We supply equipment to kiosks and petrol stations that sell hot dogs in long rolls. We need a counter-top contact grill that toasts the closed rolls from both sides.

1. Toasts four rolls at once, each 45 mm wide, 45 to 55 mm high and up to 220 mm long. Browning must be even along a roll, even when one batch is thicker than the next.
2. Temperature can be set from 80 to 220 °C, with an off position and a sign that it is heating.
3. Plates warm by 200 K from cold within 7 minutes.
4. Runs on 230 V, 50 Hz from a CEE 7/7 socket and draws no more than 10 A.
5. With the lid down it fits within 310 mm wide, 470 mm deep and 220 mm high, cable entry included, cord aside.
6. Weighs no more than 15 kg, so that one person can place it.
7. Opens with one hand, with no more than 45 N at the grip. The lid stays open unaided, and does not fall if let go in the top quarter of its travel.
8. Presses the rolls without being held down.
9. Fat and crumbs must not reach the electrical parts. The cooking surfaces wipe clean.
10. Used indoors, all day, by untrained staff. It must pass IEC 60335-1 and 60335-2-38, and a control that fails must not let it overheat.
11. Heaters and controls can be replaced with hand tools.
12. We expect to sell 1,000 a year. This is a middle-priced product: cost matters, but a short life would cost us more.

## Design

## Four rolls set the width

Flat plates would touch a round roll along two narrow strips, so each roll gets a half-channel above and below. The channels are 48 mm wide at the mouth, on a 60 mm pitch. Each is 17 mm deep, and pads keep the plates 11 mm apart, so the space is 2 × 17 + 11 = 45 mm high in the middle. Over the first ribs it is 41 mm, so a 45 mm roll is already gripped.

The channels could run across the grill on much the same plate. But then staff reach over hot rolls to the rear ones, and fat cannot run out at the front. They run front to back, open at the front, with a ramp across the rear ends. Four pitches make 240 mm, the plate's rim 259 mm, and the lid's arms and screw heads 280 mm.

## A lid that stays parallel

With a plain clamshell hinge 185 mm behind the plate's middle, a roll 10 mm thicker tilts the lid. Over a 220 mm roll the gap then grows by 220 × 10 / 185 = 12 mm, and the front end stays pale.

So the lid hangs between two arms on an axis of its own. It rocks 5° one way, until pins on the arms reach the ends of slots in its sides, and 16.7° the other way, until tabs on the arms meet its top. The tabs also stop the hot plate from swinging over when the lid is up.

The grip is 364 mm from the hinge and the lid's axis 185 mm, so the hand carries about half the lid.

## Holding the lid up without lifting it off the bread

The lid weighs about 4.6 kg, and its weight does the pressing. A balance spring would make opening easier but take that force off the rolls. With no aid at all, the lid would drop from just below its balance point.

I use friction. At each hinge two disc springs press the arm with 735 N between bronze faces. Together they give 2 arms × 2 faces × 735 N × 0.22 × 5.8 mm = 3.8 Nm.

- **Opening force:** 45 N × 185/364 = 23 N for the lid, 5 N for arms and grip, and 3.8 Nm / 0.364 m = 10 N for the brakes: about 38 N.
- **Pressing force:** lid and arms bring about 55 N to the lid's axis, and the brakes take 3.8 / 0.185 = 20.5 N. About 35 N is left for four rolls.
- **Holding:** the lid stays from about 60° up. At 93°, ten degrees past balance, both arms land on steel ears.

The hinge screws tighten on solid bushes. The length of the bush sets the spring force, not the fitter.

## Heat, and one dial for two plates

Each plate has a 1,000 W tubular heater bent to an M, with one leg behind each channel. Both together draw 2,000 / 230 = 8.7 A. A heater cast into the plate conducts better, but its failure scraps the plate. I clamp it in a milled groove 3.5 mm deep. The channel floor is 7.5 mm thick, so 4 mm of metal remains.

One capillary thermostat, 50 to 250 °C, rules both plates. A second would need a second dial, and a capillary that flexes at every opening. The bulb lies in the lower plate, 24 mm from the heater, face to face. Each plate has its own 300 °C cut-out with manual reset, in case the thermostat's contact welds.

## Keeping fat out of the wiring

The plate's rim overhangs the housing by 1.5 mm at the front and sides, so drips fall outside without a gasket. Behind the plate a deck roofs the wiring. Its lip rises under the rim from wall to wall, sealed at the ends, and spills run off the back between the hinge towers. The towers are hollow and also serve as flues: air enters through slots in the bottom cover and leaves high in their backs.

## Materials and processes at 1,000 a year

| Pieces | Material | Process | What it asks of the shape |
|---|---|---|---|
| Two identical grill plates | aluminium A356, PTFE on the food side | gravity die cast, milled, tapped | draft of 2° or more, rounded corners, 1.5 mm stock on bosses and lugs |
| Housing, lid cover, towers, deck, rear panel, bottom cover | stainless 304, 1.5 mm | laser cut; all but the flat bottom cover folded | one thickness and bend radius, corner reliefs |
| Arms, stop brackets, foot brackets | stainless 304, 3 mm | laser cut, bent; hinge holes finished in jigs, foot holes tapped | 4 mm inside radius |
| Nut plates | stainless 304, 8 mm | laser cut, tapped | plain outline |
| Clamp sheets, bulb straps | stainless 301, 0.8 and 0.5 mm | laser cut from hard-rolled strip | flat, no bends |
| Bushes, friction washers | phosphor bronze | turned; laser cut | one chucking; flat |
| Handle tube; plugs, collars | stainless 304; 303 | sawn; turned | stock tube, 20 × 1.5 mm |
| Knob, cap | phenolic, aluminium | moulded; laser cut | draft, even walls |

Press tools for the sheet pieces would not pay back at this volume. For the 2,000 plates a year, sand casting leaves a rough skin under the coating, and gas trapped by pressure die casting can blister it in the oven. One permanent die avoids both. Both plates are machined alike, so the upper one carries an unused groove for the bulb.

**Bought:** heaters, thermostat, cut-outs, lamp, ceramic terminal block, cord with plug, gland, lid conduit, insulation mats, disc springs, feet and fasteners.

## Order of assembly

1. Press nuts and studs into the sheet pieces.
2. Fit each plate with its heater, cut-out, clamp sheet, mat and retaining sheet. The lower one also gets the bulb.
3. Screw the stop brackets into the towers, then weld towers, deck and rear panel.
4. Fit gland, terminal block and earth leads, rivet this frame into the housing, and seal the ends of the deck's lip.
5. Fit thermostat and lamp, then the lower plate, screwed from outside at front and rear.
6. Wire the upper plate through the conduit, close the lid cover over it, stack the hinge brakes, and hang the lid between the arms.
7. Add the handle, finish the wiring in the base, then fit bottom cover, foot brackets, feet and knob.
8. Test earth continuity, insulation, power and lid swing.

## Check against the brief

| Need | Result | Verdict |
|---|---|---|
| 1 Rolls | four channels 48 mm wide, about 246 mm long on the floor; lid stays parallel | size met; browning to be tested |
| 2 Temperature | 50 to 220 °C at the lower plate, off mark, amber lamp | met on the dial's scale; lower plate to be calibrated at 220 °C; upper plate **missed** by estimate, 40 K too hot |
| 3 Warm-up | about 1.0 MJ / 2 kW = 8.3 minutes before losses | **missed** |
| 4 Supply | 8.7 A, CEE 7/7 plug | met |
| 5 Size | 280 × 467 × 191 mm, from the grip to the rear feet | met as drawn; to be checked with lighter plates, damper and tray |
| 6 Mass | about 13 kg | met |
| 7 Lid | 38 N; at 70° the weight pulls with about 2.2 Nm against 3.8 Nm | met by estimate; friction to be tested |
| 8 Pressing | about 35 N from weight alone | met |
| 9 Fat and crumbs | overhanging rim, deck, PTFE; but fat drips over the dial | **not met** until a tray catches it; then to be tested with spills |
| 10 Safety | earthing, cut-out on each plate, rear feet set back; but the lid can fall | **not met** until damper and tray are in; then to be tested, as must the heat of the bare steel grip |
| 11 Repair | heaters and controls held by screws and nuts | met |
| 12 Price and life | – | not costed; life not shown: brakes, coating and lid leads need an endurance test |

Warm-up is the price of plates thick enough to take the heater groove. Even the full 10 A would need 7.2 minutes before losses. At 2 kW, 7 minutes bring 0.84 MJ, so plates and clamp sheets must lose at least 16% of their heat capacity, and more to cover losses; thinner plates may brown less evenly.

Other trade-offs, not all of which I can accept:

- **Tipping:** with the rear feet under the housing's floor, a backward push of about 20 N on the open lid's grip would tip the grill. To stand the 38 N that opening takes, with the grip 486 mm up and the grill weighing 128 N, they must stand 18 × 486 / 128 = 68 mm further back than the floor allows. Two brackets carry them 72 mm, under the open lid. The spare 4 mm are worth only about 1 N, so tipping must be tried with the opening force as measured. They end 48 mm behind the gland, where the depth limit leaves 470 − 419 = 51 mm; lighter plates need more of it, so the fit must be checked with them.
- **Space behind:** the open lid reaches about 70 mm behind the rear panel.
- **Falling lid:** let go below about 60°, it closes by itself and lands with up to about 3.7 J. A one-way damper at the hinge, made for the heat of the towers, must slow it; at rest this takes nothing off the rolls. Its torque, and room for it beside the brakes, are still to be worked out.
- **Upper plate:** it has no thermostat of its own. With the dial at 250 °C it could come within about 10 K of its cut-out. So a rib in the knob meets a stud in the front wall and ends the dial at 220 °C. By the same estimate this plate then reaches 290 − 30 = 260 °C, 40 K above the dial and the most PTFE bears for long. It needs a weaker heater or a thermostat of its own, to be worked out together with the lighter plates; then it must be measured at that setting.
- **Thermostat body:** I estimate 98 to 113 °C, so I buy a type that stands 120 °C. This also needs measuring.
- **Fat:** it leaves at the front and drips over the dial, so staff must wipe. A removable tray must catch it above the dial. Between the knob and the lower plate's front screw only about 4 mm of height is free, so the tray's shape and hold are still to be worked out.

Damper, tray, lighter plates and the cure for the hot upper plate are not in the model that follows. I hold back its release until damper, tray and that cure are in, and the casting die until the plates are light enough.

design.py (build123d, millimetres) builds the pieces and their assembly, and ends with product, the parts list, where each made piece names the folder of its shop programs. Its other words: bodies: what moves as one, the first standing still; joins: how the copies of a body hold; joints: a tree, each at 0 in the pose drawn; after: joints that move first; holds_by: the pair that keeps a setting, or hand, or load; stops: copies that meet at the end of a range; cables: drawn only; order: each copy with the way it comes from, and how far; show: about six seconds of the product at work; yearly: how many are made in a year; spec: the ratings, loads, sizes and flows of such a product. Part 1 of 2:

FILE: design.py
"""Four-channel contact toaster for hot dog rolls, 230 V, 2 kW."""
from math import acos, atan2, cos, degrees, radians, tan

from build123d import *


# Sheet metal
T = 1.5  # thickness and inside radius of housing, towers, rear panel and covers
BAR_T, BAR_R = 3, 4  # thickness of arms and brackets; their inside radius
RELIEF, SEAM = 0.5, 0.2  # corner reliefs reach so far past a bend; gap where two flanges meet
CLEAR = {3: 3.4, 4: 4.5, 5: 5.5, 6: 6.6}  # clearance holes of metric screws
RIVET_HOLE, CLINCH_HOLE, STUD_HOLE = 4.1, 6.4, 4  # 4 mm blind rivet, M5 clinch nut, M4 stud
GLAND_HOLE, FITTING_HOLE = 20.3, 16.3  # M20 cable gland, M16 conduit fitting

# Base: y runs back from the front wall, z up from the underside
FOOT_H, FOOT_SEAT = 12, 3.4
HALF, DEPTH, WALL_H = 128, 264, 70
BACK = 338  # outside of the rear panel
LEAN = 11  # of the towers' fronts and caps, and of the side walls' rear edges
SIDE_END = 270
DIAL, LAMP, INDEX = (48, 27), (-56, 25), (16, 27)
INDEX_D, LAMP_HOLE = 4, 10.2
SPINDLE_HOLE, THERMOSTAT_SPAN = 10, 28  # standard capillary thermostat, two M4
RIVETS = [(y, z) for y in (204, 261) for z in (9, 41)] + [(277, 62)]
FRONT_FEET = [(-108, 33), (108, 33)]
REAR_FEET = [(-108, 397), (108, 397)]  # on brackets under the open lid, so that the grill does not tip
FOOT_BAR_Y, FOOT_BAR_W, FOOT_BAR_STEP = (243, 410), 28, BACK + 3  # each bracket steps up behind the rear panel, so all feet are alike
FOOT_BAR_SCREWS = [(x, y) for y in (255, 325) for x in (-108, 108)]  # two into the housing's floor, two into the rear panel's flange
COVER_Y, COVER, WINDOW = 162, (184, 310), (152, 292)  # service opening under limiter and terminals, and its cover
COVER_R = 30
COVER_SCREWS = [(x, y) for x in (-84, 84) for y in (-110, 110)]
VENT, VENT_PITCH, VENT_COUNT = (40, 4), (50, 16), (3, 8)  # air comes in through the cover
OUTLET_AT, OUTLET_COUNT = (85, 110), 4  # and leaves high in the backs of the towers
BLOCK_AT, BLOCK_SPAN, BLOCK_EAR, POLE_PITCH = (-35, 27), 42, 4, 10  # the terminal block sits low on the cool rear wall
BLOCK_HOLES = [(BLOCK_AT[0] + s * BLOCK_SPAN / 2, BLOCK_AT[1]) for s in (1, -1)]
BASE_EARTHS = [(10, 18), (45, 18)]  # beside it: one stud for the cord's core, one for the lead to the lid
CORD_D, CORD_AT, GLAND_H, GLAND_THREAD = 10, (-100, 19), 24, 7  # H07RN-F 3G1.5 and its gland in the rear wall
CORD_CLIP_Y, CORD_CLIP_REACH, CORD_CLIP_T, CORD_CLIP_R = 285, 13, 1.8, 7.3  # in line with the gland
CORD_CLIP = (CORD_AT[0] - CORD_CLIP_REACH, CORD_CLIP_Y)
CONDUIT_D, CONDUIT_BORE, CONDUIT_AT, FITTING_H, FITTING_THREAD = 10, 8, (30, 300), 15, 8  # from the deck to the lid
CONDUIT_FREE = 170  # between the fittings' mouths: it stays slack while the lid hangs on the arms' tabs

# Towers and rear panel
TOWER_OUT, TOWER_IN, TOWER_Y, TOWER_H = HALF - T, 54, 268, 152.5
TOE_Y, TOE_H = 194, 50  # the outer wall runs forward inside the housing
DECK_Z, DECK_LAP, FLANGE_W = 53, 5, 27  # the towers stand on the deck; the rear panel's flange on the floor
HINGE_Y, HINGE_Z = 317, 113
OPEN = 93  # ten degrees past the lid's balance
EAR_AHEAD, EAR_LOW, EAR_HIGH, EAR_OUT = 10.5, -9, 12, 11  # the open stop, from the hinge; its face lies along the raised arm
EAR_PLAY, BRACKET_HOLE, BRACKET_PIVOT = 0.5, 4.3, 6.4  # the stop bracket's holes are ISO 273 fine, M4 and M6
NUT_PLATE_SPAN, NUT_PLATE_W, NUT_PLATE_T = 21.5, 15, 8  # one behind each pivot, tapped M6 and M4
BUTTON_ANGLE, COLLAR_D, COLLAR_L = -58, 10, 3  # the M4 screw of the hinge's nut plate, and its collar

# Grill plate: the back lies on z = 0, the channels look down
OVERHANG, RIM_H, LAND_H, PAD_H = 1.5, 7, 24.5, 5.5
BLOCK_W, BLOCK_L, BLOCK_DRAFT, DRAFT, CAST_R = 247, 258, 6, 2, 1.5
PITCH, CHANNELS = 60, 4
CHANNEL = [(3.8, 7.5), (4.3, 9.3), (13, 10.2), (14, 13.5), (21, 16), (22.3, 22), (24, LAND_H)]  # half width, height
PAD_W, PAD_L, PAD_Y, PAD_DRAFT = 11, 20, 109, 14  # the pads keep the plates apart
DAM_W, DAM_H = 3, 8  # a ramp across the channels' rear ends: fat and water leave at the front
POCKET_W, POCKET_FLOOR, POCKET_L, POCKET_H = 34, 5, 188, 16  # lands cored from the back
LUG_W, LUG_L, LUG_H, LUG_SCREW, LUG_FACE, LUG_HOLE = 18, 14, 15, 9, DEPTH / 2 - T, 6
BOSS_D, BOSS_TAP = 12, 9
POCKET_BOSSES = [(x, y) for x in (-PITCH, PITCH) for y in (-65, 40)] + [(0, 72)]  # one inside each bend of the heater
EDGE_X, EDGE_Y = 110, -20
EDGE_BOSSES = [(-EDGE_X, EDGE_Y), (EDGE_X, EDGE_Y)]
BOSSES = POCKET_BOSSES + EDGE_BOSSES
STOCK = 1.5  # cast on the bosses and lugs, and milled off

# Heating
HEATER_D, HEATER_SUNK, HEATER_TURN = 8, 3.5, 80
CLAMP_T, HEATER_PRESS = 0.8, 0.4  # the heater stands so far above the bosses, and springs the clamp sheet
HEATER_Z, CLAMP_Z = HEATER_D / 2 - HEATER_SUNK, HEATER_D - HEATER_SUNK - HEATER_PRESS
TAIL_Y, TAIL_R, TAIL_RISE, TAIL_L, BEAD_L, TAB_L = 78, 12, 30, 25, 6, 10
GROOVE_END = 96
BULB_D, BULB_L, BULB_X = 3, 180, 119.5  # sunk in the solid outer land, well away from the heater
CAPILLARY_D, LEAD_OUT = 1.5, 10  # its groove runs on, shallower, for the capillary
STRAP_L, STRAP_W, STRAP_T, STRAP_SPAN, STRAP_TAP = 70, 15, 0.5, 40, 6.5  # two straps hold it, one each side of the edge boss
RECESS_W, RECESS_DEEP, BULB_PRESS = 16, 1, 0.2  # they lie in milled recesses; the bulb stands so far above the floors
BULB_Z = BULB_PRESS - RECESS_DEEP - BULB_D / 2
BULB_GROOVES = [(EDGE_Y - BULB_L / 2 - LEAD_OUT, BULB_Z + (BULB_D - CAPILLARY_D) / 2), (EDGE_Y - BULB_L / 2, BULB_Z)]  # front end, axis
STRAPS = [(114, EDGE_Y + s * 52) for s in (-1, 1)]
STRAP_SCREWS = [(EDGE_X, y + s * STRAP_SPAN / 2) for _, y in STRAPS for s in (-1, 1)]
LIMITER_Y, LIMITER_SPAN, LIMITER_TAP = -106, 24, 6
CLAMP_W, CLAMP_FRONT, CLAMP_REAR, NOTCH_W, NOTCH_Y = 234, -120, 116, 42, -92
TONGUE_W, TONGUE_Y = 148, 76  # between the heater's raised ends, sheets and mat run on over its middle bend
MAT_T, MAT_HOLE = 10, 8.5
TAB_W, TAB_T = 6.3, 0.8  # push-on terminals

# Lid
LID_H, WRAP = 36, 20
LID_Z = WALL_H + 2 * (LAND_H + PAD_H)
PIVOT_Z, SIDE_SCREW_ANGLE = 24, -132  # the M4 screw of the pivot's nut plate
SIDE_SCREW = Vector(0, PIVOT_Z) + Vector(NUT_PLATE_SPAN, 0).rotate(Axis.Z, SIDE_SCREW_ANGLE)
PIN_Y, PIN_D, PIN_L, PIN_PLAY = 28, 5, 8, 0.75  # a pin on each arm runs in a slot of the lid's side
LID_FITTING, LID_EARTH = (CONDUIT_AT[0], 21), (-40, 21)  # in its rear wall; the conduit bends in one plane

# Arm: y and z run from the hinge, x outward from the inner face
ARM_X, ARM_HOLE, HINGE_HOLE, BOSS_R = 131.5, 9, 10, 10
STOP_FROM = 7  # where the flat begins that lands on the ear
ARM_PIVOT = (DEPTH / 2 - HINGE_Y, LID_Z + PIVOT_Z - HINGE_Z)
REACH, HANDLE_Z, HANDLE_D = 364, 42.5, 20
ARM_TOP, ARM_W = HANDLE_Z + HANDLE_D / 2, 23
CRANK, CRANK_OUT, CRANK_IN = 33, 51, 69
JOGGLE_Y, JOGGLE, JOGGLE_ANGLE = -328, 12, 30
TAB_Y, TAB_Z, TAB_LONG, TAB_REACH, TAB_SLOPE = 4, 20, 26, 19, 10  # front top edge, from the lid's pivot
PLUG_RIM = 3
TUBE_WALL, PLUG_L, PLUG_GRIP = 1.5, 15, 0.06
HANDLE_HALF = ARM_X - JOGGLE
BUSH_D, BUSH_RIM, BUSH_L, BUSH_BORE, BUSH_PLAY = 12, 3.1, 6.9, 6.2, 0.1
WASHER_T, LOCK_T = {4: 0.8, 5: 1, 6: 1.6}, 0.9  # ISO 7089; DIN 127 M4

# Hinge brake: two disc springs press each arm between a friction washer and the flange of its bush
DISC_D, DISC_BORE, DISC_T, DISC_H = 20, 10.2, 0.8, 1.35  # DIN 2093 B 20; fitted 0.4 lower, it gives 735 N
FRICTION_T, FRICTION_FLAT, FRICTION_BORE, HINGE_FLANGE = 1.5, 18, 10.4, 13
BRAKE_X = TOWER_OUT + WASHER_T[6]  # the bush seats on a washer, so its length sets the springs
HINGE_BUSH_L = ARM_X + BAR_T + WASHER_T[6] - BRAKE_X

# Knob: z runs out from the front wall
SKIRT_D, SKIRT_Z, SKIRT_EDGE, CONE_D, CONE_Z = 50, 2, 6, 23, 15
GRIP_AF, KNOB_H, KNOB_WALL, CAP_D, CAP_T = 25, 32, 2.5, 19, 0.8
HUB_D, HUB_Z, HUB_PLAY, HUB_DRAFT = 12, 10, 0.02, 0.5
CLIP_L, CLIP_W, CLIP_T, CLIP_BOW, CLIP_GRIP = 11, 3, 0.5, 0.6, 0.2  # a U of spring strip in the hub; its bowed legs pinch the spindle
SPINDLE_D, SPINDLE_FLAT, SPINDLE_TIP = 6, 4.6, 23 - T  # standard 6 x 4.6 flatted thermostat spindle
CLIP_SPAN, CLIP_MID = SPINDLE_FLAT + 2 * (CLIP_T + CLIP_BOW - CLIP_GRIP), (SPINDLE_FLAT - SPINDLE_D) / 2
TURN, OFF_MARK, FIRST_TICK, TICKS, TICK_DEEP = 270, -40, 5, 18, 0.5  # the spindle's turn runs from off to 250 C; a tick to 10 K from 50 to 220 C
TICK_STEP = (OFF_MARK + TURN - FIRST_TICK) / 20
DIAL_OFF, DIAL_FULL = OFF_MARK - 180, FIRST_TICK + (TICKS - 1) * TICK_STEP - 180
DIAL_STOP, RIB, RIB_Z = 15, (12, 20), 2.8  # at 220 C a rib in the knob meets a stud right of the spindle; it passes over the thermostat's screws
RIB_ANGLE = DIAL_FULL + 90 - degrees(acos((STUD_HOLE + KNOB_WALL) / 2 / DIAL_STOP))

# Where the stops end the lid's rocking
TAB_EDGE = Vector(TAB_Y, TAB_Z) + Vector(TAB_LONG, -BAR_T).rotate(Axis.Z, TAB_SLOPE)
ROCK = degrees(acos((LID_H - PIVOT_Z) / TAB_EDGE.length) - atan2(TAB_EDGE.X, TAB_EDGE.Y))
ROCK_BACK = 5  # where the pins reach the ends of their slots

UP, DOWN = (Align.CENTER, Align.CENTER, Align.MIN), (Align.CENTER, Align.CENTER, Align.MAX)
SLOPE = tan(radians(LEAN))
AT_HINGE = Pos(HINGE_Y, HINGE_Z) * Rot(0, 0, 90 - OPEN)  # in a side view
BUTTON = Vector(NUT_PLATE_SPAN, 0).rotate(Axis.Z, BUTTON_ANGLE)
BUTTON_AT = (AT_HINGE * Pos(BUTTON)).position


def rounded(*corners):
    """An outline from corners (x, y) or (x, y, radius)."""
    with BuildSketch() as outline:
        Polygon(*[c[:2] for c in corners], align=None)
        for x, y, r in (c for c in corners if len(c) == 3):
            fillet(outline.vertices().sort_by_distance((x, y, 0))[0], r)
    return outline.sketch


def bent(*points, t=T, r=T):
    """Section of bent sheet; the points run along the middle of its thickness."""
    def face(line):
        normals = [Vector(0, 0, 1).cross(b - a).normalized() for a, b in zip(line, line[1:])]
        for p, a, b in zip(line, normals[:1] + normals, normals + normals[-1:]):
            x, y, _ = p + (a + b) * t / 2 / (1 + a.dot(b))
            yield (x, y) if a == b else (x, y, r if a.cross(b).Z > 0 else r + t)
    line = [Vector(p) for p in points]
    return rounded(*face(line), *face(line[::-1]))


def circles(d, *places):
    return [Face(Wire.make_circle(d / 2, Plane((*p, 0)))) for p in places]


def handed(part, side):
    return part if side > 0 else part.mirror(Plane.YZ)


# ---------------------------------------------------------------- base

def make_housing():
    mid, corner, inner = HALF - T / 2, 2 * T + RELIEF, HALF - 2 * T - RELIEF
    with BuildPart() as housing:
        with BuildSketch(Plane.XZ.offset(-corner)):  # floor and side walls
            add(bent((-mid, WALL_H), (-mid, T / 2), (mid, T / 2), (mid, WALL_H)))
        extrude(amount=-BACK)
        with BuildSketch(Plane.YZ):  # the side walls' slanted rear edges
            Polygon((SIDE_END, 0), (2 * BACK, 0), (2 * BACK, WALL_H), (SIDE_END + (WALL_H - corner) * SLOPE, WALL_H), (SIDE_END, corner), align=None)
        extrude(amount=HALF, both=True, mode=Mode.SUBTRACT)
        with Locations((0, (SIDE_END + BACK - T) / 2)):  # the floor runs on between the towers
            Box(2 * inner, BACK - T - SIDE_END, T, align=UP)
        with BuildSketch(Plane.YZ):  # front wall; its corner seams stay fine lines
            add(bent((T / 2, WALL_H), (T / 2, T / 2), (corner, T / 2)))
        extrude(amount=inner, both=True)
        with Locations((0, T / 2, corner)):
            Box(2 * HALF, T, WALL_H - corner, align=UP)
        with Locations((-mid, corner, corner), (mid, corner, corner)):  # above the reliefs the side walls run up to it
            Box(T, 2 * (corner - T - SEAM), WALL_H - corner, align=UP)
        with BuildSketch(Plane.XZ):
            add(circles(LUG_HOLE, (0, WALL_H - LUG_SCREW)) + circles(LAMP_HOLE, LAMP) + circles(SPINDLE_HOLE, DIAL) + circles(STUD_HOLE, (DIAL[0] + DIAL_STOP, DIAL[1])))
            with Locations(DIAL), GridLocations(0, THERMOSTAT_SPAN, 1, 2):
                Circle(CLEAR[4] / 2)
        extrude(amount=-T, mode=Mode.SUBTRACT)
        with BuildSketch(Plane.XZ), Locations(INDEX):  # engraved mark that the dial is read by
            Circle(INDEX_D / 2 + 0.15)
            Circle(INDEX_D / 2 - 0.15, mode=Mode.SUBTRACT)
        extrude(amount=-0.3, mode=Mode.SUBTRACT)
        with BuildSketch(Plane.YZ):
            add(circles(RIVET_HOLE, *RIVETS))
        extrude(amount=HALF, both=True, mode=Mode.SUBTRACT)
        with BuildSketch():
            add(circles(CLINCH_HOLE, *FRONT_FEET, *FOOT_BAR_SCREWS[:2]) + circles(CLEAR[5], *FOOT_BAR_SCREWS[2:]))
            with Locations((0, COVER_Y)):
                RectangleRounded(*WINDOW, 8)
                add(circles(CLINCH_HOLE, *COVER_SCREWS))
        extrude(amount=T, mode=Mode.SUBTRACT)
    return housing.part


def make_bottom_cover():
    with BuildPart() as cover:
        with BuildSketch():
            RectangleRounded(*COVER, COVER_R)
            add(circles(CLEAR[5], *COVER_SCREWS), mode=Mode.SUBTRACT)
            with GridLocations(*VENT_PITCH, *VENT_COUNT):
                SlotOverall(*VENT, mode=Mode.SUBTRACT)
        extrude(amount=T)
    return cover.part


def make_foot_bracket():
    """Lies under the floor and carries a rear foot out behind the housing."""
    m, (front, rear), step = BAR_T / 2, FOOT_BAR_Y, FOOT_BAR_STEP
    with BuildPart() as bracket:
        with BuildSketch(Plane.YZ):
            add(bent((front, -m), (step, -m), (step + BAR_T / tan(radians(JOGGLE_ANGLE)), m), (rear, m), t=BAR_T, r=BAR_R))
        extrude(amount=FOOT_BAR_W / 2, both=True)
        fillet(bracket.edges().filter_by(Axis.Z), 6)
        with BuildSketch():  # the foot's hole is tapped M5
            add(circles(CLEAR[5], *[(0, y) for _, y in FOOT_BAR_SCREWS[1::2]]) + circles(5, (0, REAR_FEET[0][1])))
        extrude(amount=2 * BAR_T, both=True, mode=Mode.SUBTRACT)
    return bracket.part


def make_tower(side):
    """A leaning channel, open to the rear; side is 1 on the right and -1 on the left."""
    drop = (WALL_H - DECK_Z) / cos(radians(LEAN)) - 2 * T * SLOPE  # the front runs on down to the deck
    foot = Plane((0, TOWER_Y, WALL_H)).rotated((-LEAN, 0, 0)).offset(-drop)
    a, b, rear = TOWER_IN + T / 2, TOWER_OUT - T / 2, BACK - T
    top = TOWER_H - T / cos(radians(LEAN)) - T * SLOPE  # under the cap, at the rear
    root = foot.from_local_coords((0, 2 * T, 0))  # where the flat of a wall begins
    front = root.Y - (root.Z - TOE_H) * SLOPE
    face_h = drop + (top - WALL_H - (rear - TOWER_Y) * SLOPE) * cos(radians(LEAN)) / cos(radians(2 * LEAN))
    with BuildPart() as tower:
        with BuildSketch(foot):
            add(bent((a, BACK - DEPTH + T), (a, T / 2), (b, T / 2), (b, BACK - DEPTH + T)))
        extrude(amount=TOWER_H)
        split(bisect_by=Plane.XY.offset(DECK_Z))
        with BuildSketch(Plane.YZ.offset(TOWER_OUT)):  # the outer wall reaches down and forward for the rivets
            add(rounded((TOE_Y, 2 * T, 3), (SIDE_END + 1, 2 * T), (SIDE_END + 1, 0), (rear, 0), (rear, root.Z), (root.Y, root.Z), (front, TOE_H, T), (TOE_Y, TOE_H, 3)))
        extrude(amount=-T)
        with BuildSketch(Plane.YZ):  # trimmed to the rear panel and its cap
            add(rounded((0, 0), (rear, 0), (rear, top, T), (0, top - rear * SLOPE)))
        extrude(amount=HALF, mode=Mode.INTERSECT)
        with Locations(foot.offset(face_h)):  # the front ends square under the cap
            Box(HALF, 2 * T, 2 * T, align=Align.MIN, mode=Mode.SUBTRACT)
        with BuildSketch(Plane.YZ.offset(TOWER_OUT)):
            add(circles(RIVET_HOLE, *RIVETS) + circles(CLEAR[4], (BUTTON_AT.X, BUTTON_AT.Y)) + circles(CLEAR[6], (HINGE_Y, HINGE_Z)))
            with Locations(AT_HINGE * Pos(EAR_AHEAD - BAR_R, EAR_LOW - EAR_PLAY)):  # window for the stop's ear
                Rectangle(BAR_R + BAR_T + EAR_PLAY, EAR_HIGH - EAR_LOW + 2 * EAR_PLAY, align=Align.MIN)
        extrude(amount=-T, mode=Mode.SUBTRACT)
    return handed(tower.part, side)


def make_deck():
    """Roofs the wiring behind the lower plate. Its lip stands under the plate's rim from wall to wall, so spills run off between the towers."""
    y, z, wing, root = DEPTH - T / 2, DECK_Z - T / 2, TOWER_OUT - T - BAR_T - RELIEF, DEPTH + 2 * T
    half = [(wing, root), (wing, root + DECK_LAP, 2), (TOWER_IN + DECK_LAP, root + DECK_LAP, 4), (TOWER_IN + DECK_LAP, BACK - T)]
    with BuildPart() as deck:
        with BuildSketch(Plane.YZ):  # the lip's ends are sealed to the side walls with silicone, which is left out
            add(bent((y, WALL_H), (y, z), (root, z)))
        extrude(amount=TOWER_OUT - SEAM, both=True)
        with BuildSketch(Plane.XY.offset(DECK_Z)):  # it laps under the towers' fronts and inner walls
            add(rounded(*half, *[(-x, *rest) for x, *rest in half[::-1]]))
            add(circles(FITTING_HOLE, CONDUIT_AT), mode=Mode.SUBTRACT)
        extrude(amount=-T)
        with BuildSketch(Plane.XZ.offset(-DEPTH)):  # the plate's rear screw is driven from outside
            add(circles(LUG_HOLE, (0, WALL_H - LUG_SCREW)))
        extrude(amount=T, mode=Mode.SUBTRACT)
    return deck.part

def make_rear_panel():
    """Closes both towers and the base, and folds forward into the towers' caps."""
    y = BACK - T / 2
    corner = Vector(y, TOWER_H - T / 2 / cos(radians(LEAN)) - T / 2 * SLOPE)
    cap = (corner - Vector(TOWER_Y, WALL_H)).dot(Vector(1, 0).rotate(Axis.Z, -LEAN)) / cos(radians(2 * LEAN))
    with BuildPart() as panel:
        with BuildSketch(Plane.YZ):  # flange on the floor
            add(bent((BACK - FLANGE_W, 1.5 * T), (y, 1.5 * T), (y, DECK_Z)))
        extrude(amount=TOWER_OUT - T - RELIEF, both=True)
        with BuildSketch(Plane.XY.offset(T)), Locations((CORD_CLIP[0] + CORD_CLIP_REACH / 2, BACK - FLANGE_W)):  # and a tongue for the cord's clip
            Rectangle(CORD_CLIP_REACH + 16, BACK - FLANGE_W - CORD_CLIP_Y + 8, align=(Align.CENTER, Align.MAX))
            fillet(vertices().group_by(Axis.Y)[0], 4)
        extrude(amount=T)
        with Locations((0, y, 3 * T + RELIEF)):
            Box(2 * TOWER_OUT, T, DECK_Z - 3 * T - RELIEF, align=UP)
        with BuildSketch(Plane.YZ.offset(TOWER_IN), Plane.YZ.offset(-TOWER_OUT)):  # caps
            add(bent((y, DECK_Z), corner, corner - Vector(cap, 0).rotate(Axis.Z, LEAN)))
        extrude(amount=TOWER_OUT - TOWER_IN)
        with BuildSketch(Plane.XZ.offset(-BACK)):
            add(circles(GLAND_HOLE, CORD_AT) + circles(STUD_HOLE, *BASE_EARTHS, *BLOCK_HOLES))
            with Locations((0, OUTLET_AT[1])), GridLocations(2 * OUTLET_AT[0], VENT_PITCH[1], 2, OUTLET_COUNT):
                SlotOverall(*VENT)
        with BuildSketch(Plane.XY.offset(T)):
            add(circles(CLINCH_HOLE, *FOOT_BAR_SCREWS[2:]) + circles(STUD_HOLE, CORD_CLIP))
        extrude(amount=T, mode=Mode.SUBTRACT)
    return panel.part


def make_stop_bracket(side):
    """Lies inside a tower and carries the hinge down to the side rivets; its ear stands out and stops the raised arm."""
    inside, root, notch, lobe = TOWER_OUT - T, EAR_AHEAD - BAR_R, 2.5, 5
    ear = Plane((inside, HINGE_Y, HINGE_Z)).rotated((90 - OPEN, 0, 0))
    head = [(-16, EAR_HIGH, 5), (root, EAR_HIGH), (root, EAR_LOW), (root - notch, EAR_LOW, 1.2), (root - notch, EAR_LOW - notch, 1.2),
            (BUTTON.X + lobe, EAR_LOW - notch, 3), (BUTTON.X + lobe, BUTTON.Y - lobe, 5)]
    foot = [(SIDE_END + 2, 2 * T, 3), (TOE_Y, 2 * T, 3), (TOE_Y, TOE_H, 3), (SIDE_END - 2, TOE_H, 3), (SIDE_END + 2, WALL_H)]
    with BuildPart() as bracket:
        with BuildSketch(ear.offset(EAR_LOW)):
            add(bent((-BAR_T / 2, 0), (-BAR_T / 2, EAR_AHEAD + BAR_T / 2), (EAR_OUT, EAR_AHEAD + BAR_T / 2), t=BAR_T, r=BAR_R))
        extrude(amount=EAR_HIGH - EAR_LOW)
        fillet(bracket.edges().filter_by(Axis((0, 0, 0), ear.y_dir)).group_by(Axis.X)[-1], 3)
        with BuildSketch(Plane.YZ.offset(inside)):
            add(rounded(*[(*list((AT_HINGE * Pos(u, v)).position)[:2], *r) for u, v, *r in head], *foot))
        extrude(amount=-BAR_T)
        with BuildSketch(Plane.YZ.offset(inside)):
            add(circles(BRACKET_PIVOT, (HINGE_Y, HINGE_Z)) + circles(BRACKET_HOLE, *RIVETS, (BUTTON_AT.X, BUTTON_AT.Y)))
        extrude(amount=-BAR_T, mode=Mode.SUBTRACT)
    return handed(bracket.part, side)


def make_collar():
    with BuildPart() as collar:
        Cylinder(COLLAR_D / 2, COLLAR_L, align=UP)
        chamfer(collar.edges().group_by(Axis.Z)[-1], 0.3)
        Hole(CLEAR[4] / 2)
    return collar.part

# ---------------------------------------------------------------- plates

def plate_casting():
    half = [(x, -z) for x, z in CHANNEL]
    groove = [(-x, z, 0.8) for x, z in half[-2::-1]] + [(x, z, 0.8) for x, z in half[:-1]]
    crest = -DAM_H * tan(radians(BLOCK_DRAFT))
    with BuildPart() as casting:
        with BuildSketch():
            RectangleRounded(2 * (HALF + OVERHANG), DEPTH + 2 * OVERHANG, 2.5)
        extrude(amount=-RIM_H, taper=DRAFT)
        fillet(casting.edges().group_by(Axis.Z)[0], 0.8)
        with BuildSketch(Plane.XY.offset(-RIM_H)):
            RectangleRounded(BLOCK_W, BLOCK_L, 3)
        extrude(amount=RIM_H - LAND_H, taper=BLOCK_DRAFT)
        fillet(casting.edges().group_by(Axis.Z)[0], 1)
        fillet(casting.faces().filter_by(Plane.XY).sort_by(Axis.Z)[1].inner_wires()[0].edges(), CAST_R)
        with BuildSketch(Plane.XZ), GridLocations(PITCH, 0, CHANNELS, 1):  # ribbed channels
            add(rounded((-half[-1][0], -LAND_H), *groove, half[-1]))
        extrude(amount=DEPTH, both=True, mode=Mode.SUBTRACT)
        with BuildSketch(Plane.YZ), Locations((BLOCK_L / 2, -RIM_H)):
            add(rounded((0, 0), (crest - DAM_W - DAM_H, 0), (crest - DAM_W, -DAM_H, CAST_R), (crest, -DAM_H, 1)))
        extrude(amount=(CHANNELS - 1) * PITCH / 2 + CHANNEL[-1][0], both=True)
        with BuildSketch(Plane.XY.offset(-LAND_H)), GridLocations(2 * PITCH, 2 * PAD_Y, 2, 2):
            RectangleRounded(PAD_W, PAD_L, 2)
        extrude(amount=-PAD_H, taper=PAD_DRAFT)
        for x in (-PITCH, 0, PITCH):
            for z, w in ((0, POCKET_W), (-POCKET_H, POCKET_FLOOR)):
                with BuildSketch(Plane.XY.offset(z)), Locations((x, 0)):
                    SlotOverall(POCKET_L - POCKET_W + w, w, rotation=90)
            loft(ruled=True, mode=Mode.SUBTRACT)
            fillet(casting.edges(Select.LAST).group_by(Axis.Z)[0], CAST_R)
        for places, sunk in ((POCKET_BOSSES, POCKET_H + 1), (EDGE_BOSSES, 0)):
            with BuildSketch(Plane.XY.offset(CLAMP_Z + STOCK)):
                add(circles(BOSS_D, *places))
            extrude(amount=-CLAMP_Z - STOCK - sunk, taper=-DRAFT)
        with BuildSketch(), GridLocations(0, 2 * (LUG_FACE + STOCK) - LUG_L, 1, 2):
            RectangleRounded(LUG_W, LUG_L, 3)
        extrude(amount=LUG_H, taper=DRAFT)
        fillet(casting.edges(Select.LAST).group_by(Axis.Z)[0], CAST_R)
    return casting.part


def heater_path(end):
    """One leg under each channel, joined by three bends; the outer legs stop at y = end."""
    a, b, r = PITCH / 2, 1.5 * PITCH, PITCH / 2
    with BuildLine(Plane.XY.offset(HEATER_Z)) as path:
        Line((-b, end), (-b, -HEATER_TURN))
        RadiusArc((-b, -HEATER_TURN), (-a, -HEATER_TURN), -r)
        Line((-a, -HEATER_TURN), (-a, HEATER_TURN))
        RadiusArc((-a, HEATER_TURN), (a, HEATER_TURN), r)
        Line((a, HEATER_TURN), (a, -HEATER_TURN))
        RadiusArc((a, -HEATER_TURN), (b, -HEATER_TURN), -r)
        Line((b, -HEATER_TURN), (b, end))
    return path.wire()


def make_grill_plate():
    path = heater_path(GROOVE_END)
    with BuildPart() as plate:
        add(plate_casting())
        with BuildSketch(Plane(path @ 0, z_dir=path % 0)):  # milled seat of the heater
            Circle(HEATER_D / 2)
        sweep(path=path, mode=Mode.SUBTRACT)
        with Locations(path @ 0, path @ 1):
            Sphere(HEATER_D / 2, mode=Mode.SUBTRACT)
        with BuildSketch(), Locations(STRAPS):  # recesses of the bulb's straps
            SlotCenterToCenter(STRAP_L, RECESS_W, rotation=90)
        extrude(amount=-RECESS_DEEP, mode=Mode.SUBTRACT)
        for y, z in BULB_GROOVES:  # round-bottomed
            with BuildSketch(Plane.XY.offset(z), mode=Mode.PRIVATE) as groove, Locations((BULB_X, (y + EDGE_Y + BULB_L / 2) / 2)):
                SlotCenterToCenter(EDGE_Y + BULB_L / 2 - y, BULB_D, rotation=90)
            extrude(groove.sketch, amount=-z, mode=Mode.SUBTRACT)
            revolve(groove.sketch.split(Plane.YZ.offset(BULB_X)), axis=Axis((BULB_X, 0, z), (0, 1, 0)), revolution_arc=180, mode=Mode.SUBTRACT)
        with Locations([(x, y, -RECESS_DEEP) for x, y in STRAP_SCREWS]):
            add(tapped(4, 3.3, STRAP_TAP), mode=Mode.SUBTRACT)
        with Locations([(x, y, CLAMP_Z) for x, y in BOSSES]):
            Cylinder(BOSS_D, STOCK, align=UP, mode=Mode.SUBTRACT)
            add(tapped(4, 3.3, BOSS_TAP), mode=Mode.SUBTRACT)
        with Locations((0, LIMITER_Y)), GridLocations(LIMITER_SPAN, 0, 2, 1):
            add(tapped(3, 2.5, LIMITER_TAP), mode=Mode.SUBTRACT)
        with Locations([Plane((0, s * LUG_FACE, LUG_SCREW), x_dir=(1, 0, 0), z_dir=(0, s, 0)) for s in (-1, 1)]):
            Box(2 * LUG_W, 2 * LUG_SCREW, 2 * STOCK, align=UP, mode=Mode.SUBTRACT)
            add(tapped(5, 4.2, LUG_L, through=True), mode=Mode.SUBTRACT)
    return plate.part


def tapped(d, core, depth, through=False):
    """A tapped hole from z = 0 down; a blind one is drilled 4 pitches deeper."""
    end = depth + 4 * (d - core)
    with BuildPart() as hole:
        Cylinder(d / 2, depth, align=DOWN)
        if not through:
            Cylinder(core / 2, end, align=DOWN)
    return hole.part


CLAMP_HALF = [(NOTCH_W / 2, NOTCH_Y), (NOTCH_W / 2, CLAMP_FRONT), (CLAMP_W / 2, CLAMP_FRONT), (CLAMP_W / 2, TONGUE_Y), (TONGUE_W / 2, TONGUE_Y), (TONGUE_W / 2, CLAMP_REAR)]
CLAMP_CORNERS = [(x, y, 6) for x, y in CLAMP_HALF] + [(-x, y, 6) for x, y in CLAMP_HALF[::-1]]  # notched for the limiter


def make_clamp_sheet():  # spring strip: one presses the heater into its seat, a second keeps the mat on it
    with BuildPart() as sheet:
        with BuildSketch():
            add(rounded(*CLAMP_CORNERS))
            add(circles(CLEAR[4], *BOSSES), mode=Mode.SUBTRACT)
        extrude(amount=CLAMP_T)
    return sheet.part


def make_bulb_strap():  # spring strip, screwed down beside the bulb; its free edge presses the bulb into its groove
    with BuildPart() as strap:
        with BuildSketch():
            RectangleRounded(STRAP_W, STRAP_L, 2)
            with Locations((EDGE_X - STRAPS[0][0], 0)), GridLocations(0, STRAP_SPAN, 1, 2):
                Circle(CLEAR[4] / 2, mode=Mode.SUBTRACT)
        extrude(amount=STRAP_T)
    return strap.part


def make_mat():
    with BuildPart() as mat:
        with BuildSketch():
            add(rounded(*CLAMP_CORNERS))
            add(circles(MAT_HOLE, *BOSSES), mode=Mode.SUBTRACT)
        extrude(amount=MAT_T)
    return mat.part


# ---------------------------------------------------------------- lid

def make_lid_cover():
    x, y, z, corner = HALF - T / 2, DEPTH / 2 - T / 2, LID_H - T / 2, 2 * T + RELIEF
    with BuildPart() as cover:
        with BuildSketch(Plane.XZ):  # top and sides
            add(bent((-x, 0), (-x, z), (x, z), (x, 0)))
        extrude(amount=DEPTH / 2 - corner, both=True)
        with GridLocations(0, DEPTH, 1, 2):  # room for the wrapped corners
            Box(2 * HALF, 2 * (WRAP + RELIEF), LID_H - corner + SEAM, align=UP, mode=Mode.SUBTRACT)
        with BuildSketch(Plane.YZ):  # front and rear
            add(bent((-y, 0), (-y, z), (y, z), (y, 0)))
        extrude(amount=HALF - corner, both=True)
        with BuildSketch(), PolarLocations(0, 2):  # they wrap round to the sides
            add(bent((-x, DEPTH / 2 - WRAP), (-x, y), (x, y), (x, DEPTH / 2 - WRAP)))
        extrude(amount=LID_H - corner)
        with BuildSketch(Plane.YZ):
            add(circles(CLEAR[6], (0, PIVOT_Z)) + circles(CLEAR[4], (SIDE_SCREW.X, SIDE_SCREW.Y)))
            with BuildLine(mode=Mode.PRIVATE) as track:  # the upper end stops the pin; at the other the arm's tab stops first
                CenterArc((0, PIVOT_Z), PIN_Y, ROCK_BACK - degrees(PIN_PLAY / PIN_Y), -ROCK_BACK - ROCK)
            SlotArc(track.line.edge(), PIN_D + 2 * PIN_PLAY)
        with BuildSketch(Plane.XZ):
            add(circles(LUG_HOLE, (0, LUG_SCREW)))
        extrude(amount=DEPTH, both=True, mode=Mode.SUBTRACT)
        with BuildSketch(Plane.XZ.offset(-DEPTH / 2)):
            add(circles(FITTING_HOLE, LID_FITTING) + circles(STUD_HOLE, LID_EARTH))
        extrude(amount=T, mode=Mode.SUBTRACT)
    return cover.part


def make_nut_plate():  # takes a pivot screw; a second screw keeps it in place
    with BuildPart() as plate:
        with BuildSketch():
            SlotCenterPoint((NUT_PLATE_SPAN / 2, 0), (0, 0), NUT_PLATE_W)
            add(circles(6, (0, 0)) + circles(4, (NUT_PLATE_SPAN, 0)), mode=Mode.SUBTRACT)  # tapped M6 and M4
        extrude(amount=NUT_PLATE_T)
    return plate.part


def make_arm(side):
    m, low, slant = BAR_T / 2, ARM_TOP - ARM_W, tan(radians(CRANK))
    tab = Plane((0, ARM_PIVOT[0] + TAB_Y, ARM_PIVOT[1] + TAB_Z), x_dir=(1, 0, 0), z_dir=Vector(0, -1, 0).rotate(Axis.X, TAB_SLOPE))
    with BuildPart() as arm:
        with BuildSketch():  # from above: joggled in to the handle
            add(bent((m, 2 * BOSS_R), (m, JOGGLE_Y), (m - JOGGLE, JOGGLE_Y - JOGGLE / tan(radians(JOGGLE_ANGLE))), (m - JOGGLE, -REACH - HANDLE_D), t=BAR_T, r=BAR_R))
        extrude(amount=ARM_TOP, both=True)
        with BuildSketch(Plane.YZ):  # from the side: cranked down to the hinge
            add(rounded((0, -BOSS_R), (0, BOSS_R), (-STOP_FROM, EAR_AHEAD), (-CRANK_OUT + (ARM_TOP - EAR_AHEAD) * slant, EAR_AHEAD, 1.5), (-CRANK_OUT, ARM_TOP, 8),
                        (-REACH, ARM_TOP), (-REACH, ARM_TOP - HANDLE_D), (JOGGLE_Y + 10, ARM_TOP - HANDLE_D), (-CRANK_IN, low, 1.5),
                        (-CRANK_IN + (low + BOSS_R) * slant, -BOSS_R, 5)))
            add(circles(2 * BOSS_R, (0, 0)) + circles(HANDLE_D, (-REACH, HANDLE_Z)))
        extrude(amount=2 * JOGGLE, both=True, mode=Mode.INTERSECT)
        with BuildSketch(tab):  # the tab over the lid ends its rocking
            add(bent((m, -TAB_Z), (m, -m), (BAR_T - TAB_REACH, -m), t=BAR_T, r=BAR_R))
        extrude(amount=-TAB_LONG)
        fillet(arm.edges().filter_by(Axis((0, 0, 0), tab.y_dir)).group_by(Axis.X)[0], 4)
        with BuildSketch(Plane.YZ):
            add(circles(HINGE_HOLE, (0, 0)) + circles(ARM_HOLE, ARM_PIVOT) + circles(CLEAR[6], (-REACH, HANDLE_Z)))
        extrude(amount=JOGGLE, both=True, mode=Mode.SUBTRACT)
    return handed(arm.part, side)


def make_bush():
    """Clamped by its screw; longer than the arm is thick, so that the lid rocks freely."""
    with BuildPart() as bush:
        Cylinder(BUSH_D / 2, BUSH_RIM, align=UP)
        Cylinder((ARM_HOLE - BUSH_PLAY) / 2, BUSH_L, align=UP)
        chamfer(bush.edges().group_by(Axis.Z)[-1], 0.2)
        Hole(BUSH_BORE / 2)
    return bush.part


def make_hinge_bush():
    """Clamped by its screw; carries the arm and the brake, and its flange is the outer friction face."""
    with BuildPart() as bush:
        Cylinder(HINGE_FLANGE / 2, WASHER_T[6], align=UP)
        Cylinder((HINGE_HOLE - BUSH_PLAY) / 2, HINGE_BUSH_L, align=UP)
        chamfer(bush.edges().group_by(Axis.Z)[-1], 0.2)
        Hole(BUSH_BORE / 2)
    return bush.part


def make_friction_washer():  # its flat lies against the stop's ear, so only the arm slides on it
    with BuildPart() as washer:
        with BuildSketch():
            Circle(BOSS_R)
            Rectangle(EAR_AHEAD, FRICTION_FLAT, align=(Align.MIN, Align.CENTER))
            Circle(FRICTION_BORE / 2, mode=Mode.SUBTRACT)
        extrude(amount=FRICTION_T)
    return washer.part


def make_handle_tube():
    with BuildPart() as tube:
        with BuildSketch(Plane.YZ):
            Circle(HANDLE_D / 2)
            Circle(HANDLE_D / 2 - TUBE_WALL, mode=Mode.SUBTRACT)
        extrude(amount=HANDLE_HALF - PLUG_RIM, both=True)
    return tube.part


def make_handle_plug():
    with BuildPart() as plug:
        Cylinder(HANDLE_D / 2, PLUG_RIM, align=UP)
        chamfer(plug.edges().group_by(Axis.Z)[-1], 0.4)
        Cylinder((HANDLE_D + PLUG_GRIP) / 2 - TUBE_WALL, PLUG_L, align=UP)  # hidden in the tube; knurled, and drawn plain
        chamfer(plug.edges().group_by(Axis.Z)[-1], 1)
        Hole(3)  # tapped M6
    return plug.part

# ---------------------------------------------------------------- knob

def make_knob():
    r, w, rise = SKIRT_D / 2, KNOB_WALL, (CONE_Z - SKIRT_EDGE) / (SKIRT_D - CONE_D) * 2
    cone = Plane((r, 0, SKIRT_EDGE), x_dir=(-1, 0, rise), z_dir=(rise, 0, 1))  # x runs up the skirt
    with BuildPart() as knob:
        with BuildSketch(Plane.XZ):
            add(rounded((0, SKIRT_Z), (r + 0.2, SKIRT_Z), (r, SKIRT_EDGE, 0.6), (CONE_D / 2, CONE_Z), (0, CONE_Z)))
        revolve(axis=Axis.Z)
        with BuildSketch(Plane.XY.offset(SKIRT_EDGE)):  # eight-sided grip
            RegularPolygon(GRIP_AF / 2, 8, major_radius=False, rotation=22.5)
        extrude(amount=KNOB_H - SKIRT_EDGE, taper=2.5)
        fillet(knob.edges().group_by(Axis.Z)[-1], 0.5)
        with BuildSketch(Plane.XZ):  # hollow round the hub, and over the thermostat's screws
            add(rounded((0, SKIRT_Z), (r - w + 0.2, SKIRT_Z), (r - w, SKIRT_EDGE - 1.5, 1), (CONE_D / 2 - w, CONE_Z - 1.5, 2), (CONE_D / 2 - w - 0.5, KNOB_H - CAP_T - w, 0.8),
                        (HUB_D / 2 + 0.4, KNOB_H - CAP_T - w, 0.8), (HUB_D / 2, HUB_Z, 0.5), (0, HUB_Z)))
        revolve(axis=Axis.Z, mode=Mode.SUBTRACT)
        with BuildSketch(Plane(Rot(0, 0, RIB_ANGLE) * Plane.XZ.location)):  # rib that ends the dial's turn
            Polygon((RIB[0], RIB_Z), (RIB[1], RIB_Z), *[(x, SKIRT_EDGE - 0.5 + (r - w - x) * rise) for x in RIB[::-1]], align=None)
        extrude(amount=w / 2, both=True)
        with BuildSketch(Plane.XY.offset(SPINDLE_TIP)):  # the bore slides on the spindle, and its flat turns it
            add(spindle_section(HUB_PLAY))
        extrude(amount=HUB_Z - SPINDLE_TIP, taper=-HUB_DRAFT, mode=Mode.SUBTRACT)
        with BuildSketch(Plane.XY.offset(SPINDLE_TIP + CLIP_T)), Locations((0, CLIP_MID)):  # slot that the clip is pushed into
            Rectangle(CLIP_W, CLIP_SPAN)
        extrude(amount=HUB_Z - SPINDLE_TIP - CLIP_T, taper=-HUB_DRAFT, mode=Mode.SUBTRACT)
        with Locations((0, 0, KNOB_H)):  # seat of the cap, and a core under it
            Cylinder(CAP_D / 2 + 0.2, CAP_T, align=DOWN, mode=Mode.SUBTRACT)
            Cone(3.5, 4, KNOB_H - SPINDLE_TIP - w, align=DOWN, mode=Mode.SUBTRACT)
        marks = [(FIRST_TICK + n * TICK_STEP, 2.2, 0.8 if n % 5 else 1.6) for n in range(TICKS)] + [(OFF_MARK, 7, 1.2)]
        for angle, length, width in marks:
            with BuildSketch(Plane(Rot(0, 0, angle) * cone.location).offset(-TICK_DEEP)), Locations((1.2 + length / 2, 0)):
                Rectangle(length, width)
            extrude(amount=1, dir=(0, 0, 1), mode=Mode.SUBTRACT)
    return knob.part


def spindle_section(over=0):
    with BuildSketch() as section:
        Circle(SPINDLE_D / 2 + over)
        split(bisect_by=Plane.XZ.offset(SPINDLE_D / 2 - SPINDLE_FLAT - over))
    return section.sketch


def make_knob_cap():
    with BuildPart() as cap:
        Cylinder(CAP_D / 2, CAP_T, align=UP)
    return cap.part


# ---------------------------------------------------------------- bought parts

TAIL = Pos(0, TAIL_Y, HEATER_Z + TAIL_R) * Rot(TAIL_RISE, 0, 0) * Pos(0, 0, -TAIL_R) * Rot(-90, 0, 0)
TAILS = [Pos(s * 1.5 * PITCH, 0, 0) * TAIL for s in (-1, 1)]  # the heater's raised ends; z runs out along them


def make_heater():
    path = heater_path(TAIL_Y)
    with BuildPart() as heater:
        with BuildSketch(Plane(path @ 0, z_dir=path % 0)):
            Circle(HEATER_D / 2)
        sweep(path=path)
        with BuildSketch(*TAILS):
            Circle(HEATER_D / 2)
        revolve(axis=Axis((0, TAIL_Y, HEATER_Z + TAIL_R), (-1, 0, 0)), revolution_arc=TAIL_RISE)
        with Locations(TAILS):
            Cylinder(HEATER_D / 2, TAIL_L, align=UP)
            with Locations((0, 0, TAIL_L)):
                Cylinder(HEATER_D / 2 - 0.7, BEAD_L, align=DOWN, mode=Mode.SUBTRACT)
    return heater.part


def make_heater_seals():
    with BuildPart() as seals, Locations(TAILS), Locations((0, 0, TAIL_L)):
        Cylinder(HEATER_D / 2 - 0.7, 2 * BEAD_L)
        Cylinder(1.25, BEAD_L, align=UP, mode=Mode.SUBTRACT)
    return seals.part


def make_heater_tabs():
    with BuildPart() as tabs, Locations(TAILS), Locations((0, 0, TAIL_L + BEAD_L)):
        Box(TAB_W, TAB_T, TAB_L, align=UP)
        Cylinder(1.25, BEAD_L, align=DOWN)  # cold pin
    return tabs.part


def make_thermostat():
    # z = 0 lies behind the front wall; steel plate and switch body are drawn as one
    with BuildPart() as thermostat:
        with Locations((0, 0, -1.5)):
            Box(44, 36, 28.5, align=DOWN)
        fillet(thermostat.edges().filter_by(Axis.Z), 3)
        Box(46, 24, 1.5, align=DOWN)
        with Locations((-10, -23, -21), (10, -23, -21)):
            Box(TAB_W, TAB_L, TAB_T)
        Hole(SPINDLE_D / 2 + 0.05, 4)
        with GridLocations(THERMOSTAT_SPAN, 0, 2, 1):
            Hole(2, 1.5)
            with Locations((0, 0, -1.5)):
                Cylinder(2.2, 5, align=DOWN, mode=Mode.SUBTRACT)
    return thermostat.part


def make_spindle():
    with BuildPart() as spindle:
        with Locations((0, 0, -4)):
            Cylinder(SPINDLE_D / 2, 15, align=UP)
        extrude(spindle_section(), amount=SPINDLE_TIP + T)
    return spindle.part


def make_knob_clip():  # drawn unloaded, into the spindle; the barbs that keep it in the knob are left out
    spread = (CLIP_L + CLIP_T) * tan(radians(HUB_DRAFT))
    with BuildPart() as clip:
        with BuildSketch(Plane.YZ):
            with BuildLine():
                back, face = [ThreePointArc((y, 0), (y - CLIP_BOW, -CLIP_L / 2), (y + spread, -CLIP_L)) for y in (CLIP_SPAN / 2, CLIP_SPAN / 2 - CLIP_T)]
                Line(back @ 1, face @ 1)
                Polyline(face @ 0, (0, 0), (0, CLIP_T), (CLIP_SPAN / 2, CLIP_T), back @ 0)
            make_face()
            mirror(about=Plane.YZ)
        extrude(amount=CLIP_W / 2, both=True)
    return clip.part


def make_disc_spring():  # drawn unloaded, into the washer that it presses
    with BuildPart() as disc:
        with BuildSketch(Plane.XZ):
            Polygon((DISC_D / 2, 0), (DISC_D / 2, DISC_T), (DISC_BORE / 2, DISC_H), (DISC_BORE / 2, DISC_H - DISC_T), align=None)
        revolve(axis=Axis.Z)
    return disc.part


def make_bulb():
    with BuildPart() as bulb:
        Cylinder(BULB_D / 2, BULB_L, rotation=(90, 0, 0))
    return bulb.part


def make_limiter():  # one on each plate: it opens the live line if that plate overheats
    with BuildPart() as limiter:
        with BuildSketch():
            SlotCenterToCenter(LIMITER_SPAN, 8)
            Circle(9.5)
            with GridLocations(LIMITER_SPAN, 0, 2, 1):
                Circle(CLEAR[3] / 2, mode=Mode.SUBTRACT)
        extrude(amount=0.8)
        Cylinder(8, 4.5, align=UP)
    return limiter.part


def make_limiter_body():
    with BuildPart() as body, Locations((0, 0, 4.5)):
        Cylinder(7.5, 8.5, align=UP)
        Cylinder(2, 14, align=UP)  # reset button
    return body.part


def make_limiter_tabs():
    with BuildPart() as tabs, Locations((-6, 0, 13), (6, 0, 13)):
        Box(TAB_T, TAB_W, TAB_L, align=UP)
    return tabs.part


def make_lamp():
    with BuildPart() as lamp:
        Cylinder(6, 1.6, align=UP)
        chamfer(lamp.edges().group_by(Axis.Z)[-1], 0.7)
        with Locations((0, 0, 1.6)):
            for r in (1.5, 3.5):  # rings of the lens
                Torus(r, 0.3, mode=Mode.SUBTRACT)
        Cylinder(5, 30, align=DOWN)
    return lamp.part


def make_lamp_leads():
    with BuildPart() as leads, Locations((-2, 0, -30), (2, 0, -30)):
        Cylinder(0.7, 15, align=DOWN)
    return leads.part

def make_terminal_block():
    with BuildPart() as block:
        Box(3 * POLE_PITCH + 2, 20, 18, align=UP)
        Box(BLOCK_SPAN + 10, 12, BLOCK_EAR, align=UP)
        with GridLocations(BLOCK_SPAN, 0, 2, 1):
            Hole(CLEAR[4] / 2)
        with GridLocations(POLE_PITCH, 0, 3, 1), Locations((0, 0, 8)):
            Box(6, 20, 7, mode=Mode.SUBTRACT)
            with Locations((0, -4, 0), (0, 4, 0)):
                Cylinder(2.5, 10, align=UP, mode=Mode.SUBTRACT)
    return block.part


def make_terminals():
    with BuildPart() as terminals, GridLocations(POLE_PITCH, 0, 3, 1), Locations((0, 0, 8)):
        Box(6, 15, 7)
        with Locations((0, -4, 0), (0, 4, 0)):
            Cylinder(2.4, 7, align=UP)  # clamp screws
        Cylinder(2.1, 15, rotation=(90, 0, 0), mode=Mode.SUBTRACT)
    return terminals.part


def make_cord_clip():
    # its screw hole lies at the origin; band and rubber lining are drawn as one
    with BuildPart() as clip:
        with BuildSketch(Plane.XZ), Locations((CORD_CLIP_REACH, 0)):
            Circle(CORD_CLIP_R, align=(Align.CENTER, Align.MIN))
            Rectangle(CORD_CLIP_REACH + 6, CORD_CLIP_T, align=(Align.MAX, Align.MIN))
            with Locations((0, CORD_CLIP_R)):
                Circle(CORD_D / 2, mode=Mode.SUBTRACT)
        extrude(amount=6, both=True)
        Hole(2.65)
    return clip.part


def make_earth_lug():
    with BuildPart() as lug:
        with BuildSketch():
            Circle(4)
            Rectangle(8, 4, align=(Align.MIN, Align.CENTER))
            Circle(2.15, mode=Mode.SUBTRACT)
        extrude(amount=1.6)
        with Locations((10.5, 0, 2.1)):
            Cylinder(2.1, 7, rotation=(0, 90, 0))
    return lug.part


def make_gland():  # drawn closed on the cord
    with BuildPart() as gland:
        Cylinder(11.5, GLAND_H, align=UP)
        fillet(gland.edges().group_by(Axis.Z)[-1], 4)
        with BuildSketch(Plane.XY, Plane.XY.offset(9)):
            RegularPolygon(12, 6, major_radius=False)
        extrude(amount=6)
        Cylinder(10, GLAND_THREAD, align=DOWN)
        Hole(CORD_D / 2)
        Cylinder(6.9, 2 * GLAND_THREAD, mode=Mode.SUBTRACT)
    return gland.part


def make_conduit_fitting():  # the conduit is screwed in up to a shoulder, which covers its cut end
    with BuildPart() as fitting:
        Cylinder(7.5, FITTING_H, align=UP)
        with BuildSketch():
            RegularPolygon(9.5, 6, major_radius=False)
        extrude(amount=5)
        Cylinder(8, FITTING_THREAD, align=DOWN)
        Hole(CONDUIT_BORE / 2)
        fillet(fitting.edges().group_by(Axis.Z)[0].sort_by(SortBy.RADIUS)[0], 2)
        Cylinder(CONDUIT_D / 2, FITTING_H, align=UP, mode=Mode.SUBTRACT)
    return fitting.part


def make_plug():  # CEE 7/7; z runs from its face to the cord
    with BuildPart() as plug:
        with BuildSketch(Plane.XZ):
            Polygon((0, 0), (18.4, 0), (18.4, 17.5), (19.75, 17.5), (19.75, 21.5), (9, 38), (6.5, 62), (0, 62), align=None)
        revolve(axis=Axis.Z)
        with Locations((0, 20.2), (0, -20.2)):  # channels for the socket's earth clips
            Box(9, 10, 17.5, align=UP, mode=Mode.SUBTRACT)
    return plug.part


def make_plug_pins():
    with BuildPart() as pins:
        with GridLocations(19, 0, 2, 1):
            Cylinder(2.4, 19, align=DOWN)
        with Locations((0, 15.6, 1), (0, -15.6, 1)):  # earth strips
            Box(5, 0.8, 16.5, align=UP)
    return pins.part


def make_foot():  # its moulded-in steel washer is left out
    with BuildPart() as foot:
        Cone(10.5, 12.5, FOOT_H, align=DOWN)
        fillet(foot.edges().group_by(Axis.Z)[0], 1.1)
        with Locations(Location((0, 0, -FOOT_H), (180, 0, 0))):
            CounterBoreHole(2.65, 5.5, FOOT_H - FOOT_SEAT)
    return foot.part


def make_screw(d, length):
    """Button head of ISO 7380, with a six-lobe recess."""
    head, high = {3: (5.7, 1.65), 4: (7.6, 2.2), 5: (9.5, 2.75), 6: (10.5, 3.3)}[d]
    with BuildPart() as screw:
        Cylinder(head / 2, high, align=UP)
        fillet(screw.edges().group_by(Axis.Z)[-1], 0.7 * high)
        Cylinder(d / 2, length, align=DOWN)
        with BuildSketch(Plane.XY.offset(high)):
            Circle(0.45 * d)
            with PolarLocations(0.48 * d, 6):
                Circle(0.16 * d, mode=Mode.SUBTRACT)
        extrude(amount=-0.6 * high, mode=Mode.SUBTRACT)
    return screw.part


def make_rivet(grip):
    """A 4 mm blind rivet, as set."""
    with BuildPart() as rivet:
        with BuildSketch(Plane.XZ):
            add(rounded((1.2, 1.5), (3, 1.3, 4), (4.2, 0.5), (4.2, 0), (2, 0), (2, -grip), (2.9, -grip), (2.9, -grip - 1.6), (2.1, -grip - 4), (0, -grip - 4), (0, -1), (1.2, -1)))
        revolve(axis=Axis.Z)
    return rivet.part


def make_washer(d):
    with BuildPart() as washer:
        Cylinder({4: 4.5, 5: 5, 6: 6}[d], WASHER_T[d], align=UP)
        Hole({4: 4.3, 5: 5.3, 6: 6.4}[d] / 2)
    return washer.part


def make_nut(d, flats, high):
    with BuildPart() as nut:
        with BuildSketch():
            RegularPolygon(flats / 2, 6, major_radius=False)
            Circle(d / 2, mode=Mode.SUBTRACT)
        extrude(amount=high)
    return nut.part


def make_clinch_nut():
    with BuildPart() as nut:
        Cylinder(4.35, 2, align=UP)
        Cylinder(CLINCH_HOLE / 2, 0.9, align=DOWN)
        Hole(2.5)
    return nut.part


def make_lock_washer():  # drawn pressed flat
    with BuildPart() as washer:
        Cylinder(3.8, LOCK_T, align=UP)
        Hole(2.05)
    return washer.part


def make_stud(length):
    with BuildPart() as stud:
        Cylinder(STUD_HOLE / 2, length, align=UP)
    return stud.part


def make_pin():
    with BuildPart() as pin:
        Cylinder(PIN_D / 2, PIN_L, align=UP)
        Cylinder(PIN_D / 2 + 0.75, 1, align=UP)
    return pin.part


def make_standoff():
    with BuildPart() as standoff:
        add(make_nut(4, 7, MAT_T))
        Cylinder(2, MAT_T - 8, align=UP)
        Cylinder(2, 8, align=DOWN)
    return standoff.part


# ---------------------------------------------------------------- places

BASE = Pos(0, 0, FOOT_H)
LOWER = BASE * Pos(0, DEPTH / 2, WALL_H) * Rot(0, 180, 0)
UPPER = BASE * Pos(0, DEPTH / 2, LID_Z)
HINGE = BASE * Pos(0, HINGE_Y, HINGE_Z)
PIVOT = UPPER * Pos(0, 0, PIVOT_Z)
HANDLE = HINGE * Pos(0, -REACH, HANDLE_Z)
PLATES, SIDES = (LOWER, UPPER), (1, -1)
FRONT, REAR, UNDER = Rot(90, 0, 0), Rot(-90, 0, 0), Rot(180, 0, 0)  # where a part's z looks
KNOB = BASE * Pos(DIAL[0], 0, DIAL[1]) * FRONT
THERMOSTAT = KNOB * Pos(0, 0, -T) * Rot(0, 0, 90)
LAMP_AT = BASE * Pos(LAMP[0], 0, LAMP[1]) * FRONT
LIMITERS = [p * Pos(0, LIMITER_Y) for p in PLATES]
BULB = LOWER * Pos(BULB_X, EDGE_Y, BULB_Z)
BOSS_TOPS = [p * Pos(x, y, CLAMP_Z + CLAMP_T) for p in PLATES for x, y in BOSSES]
LUGS = [p * Pos(0, s * DEPTH / 2, LUG_SCREW) * (REAR if s > 0 else FRONT) for p in PLATES for s in (-1, 1)]
GLAND = BASE * Pos(CORD_AT[0], BACK, CORD_AT[1]) * REAR
FITTINGS = [BASE * Pos(*CONDUIT_AT, DECK_Z), UPPER * Pos(LID_FITTING[0], DEPTH / 2, LID_FITTING[1]) * REAR]
BLOCK = BASE * Pos(BLOCK_AT[0], BACK - T, BLOCK_AT[1]) * FRONT * Rot(0, 0, 180)
EARTHS = [*[BASE * Pos(x, BACK, z) * FRONT * Rot(0, 0, 90) for x, z in BASE_EARTHS], UPPER * Pos(LID_EARTH[0], DEPTH / 2, LID_EARTH[1]) * FRONT]
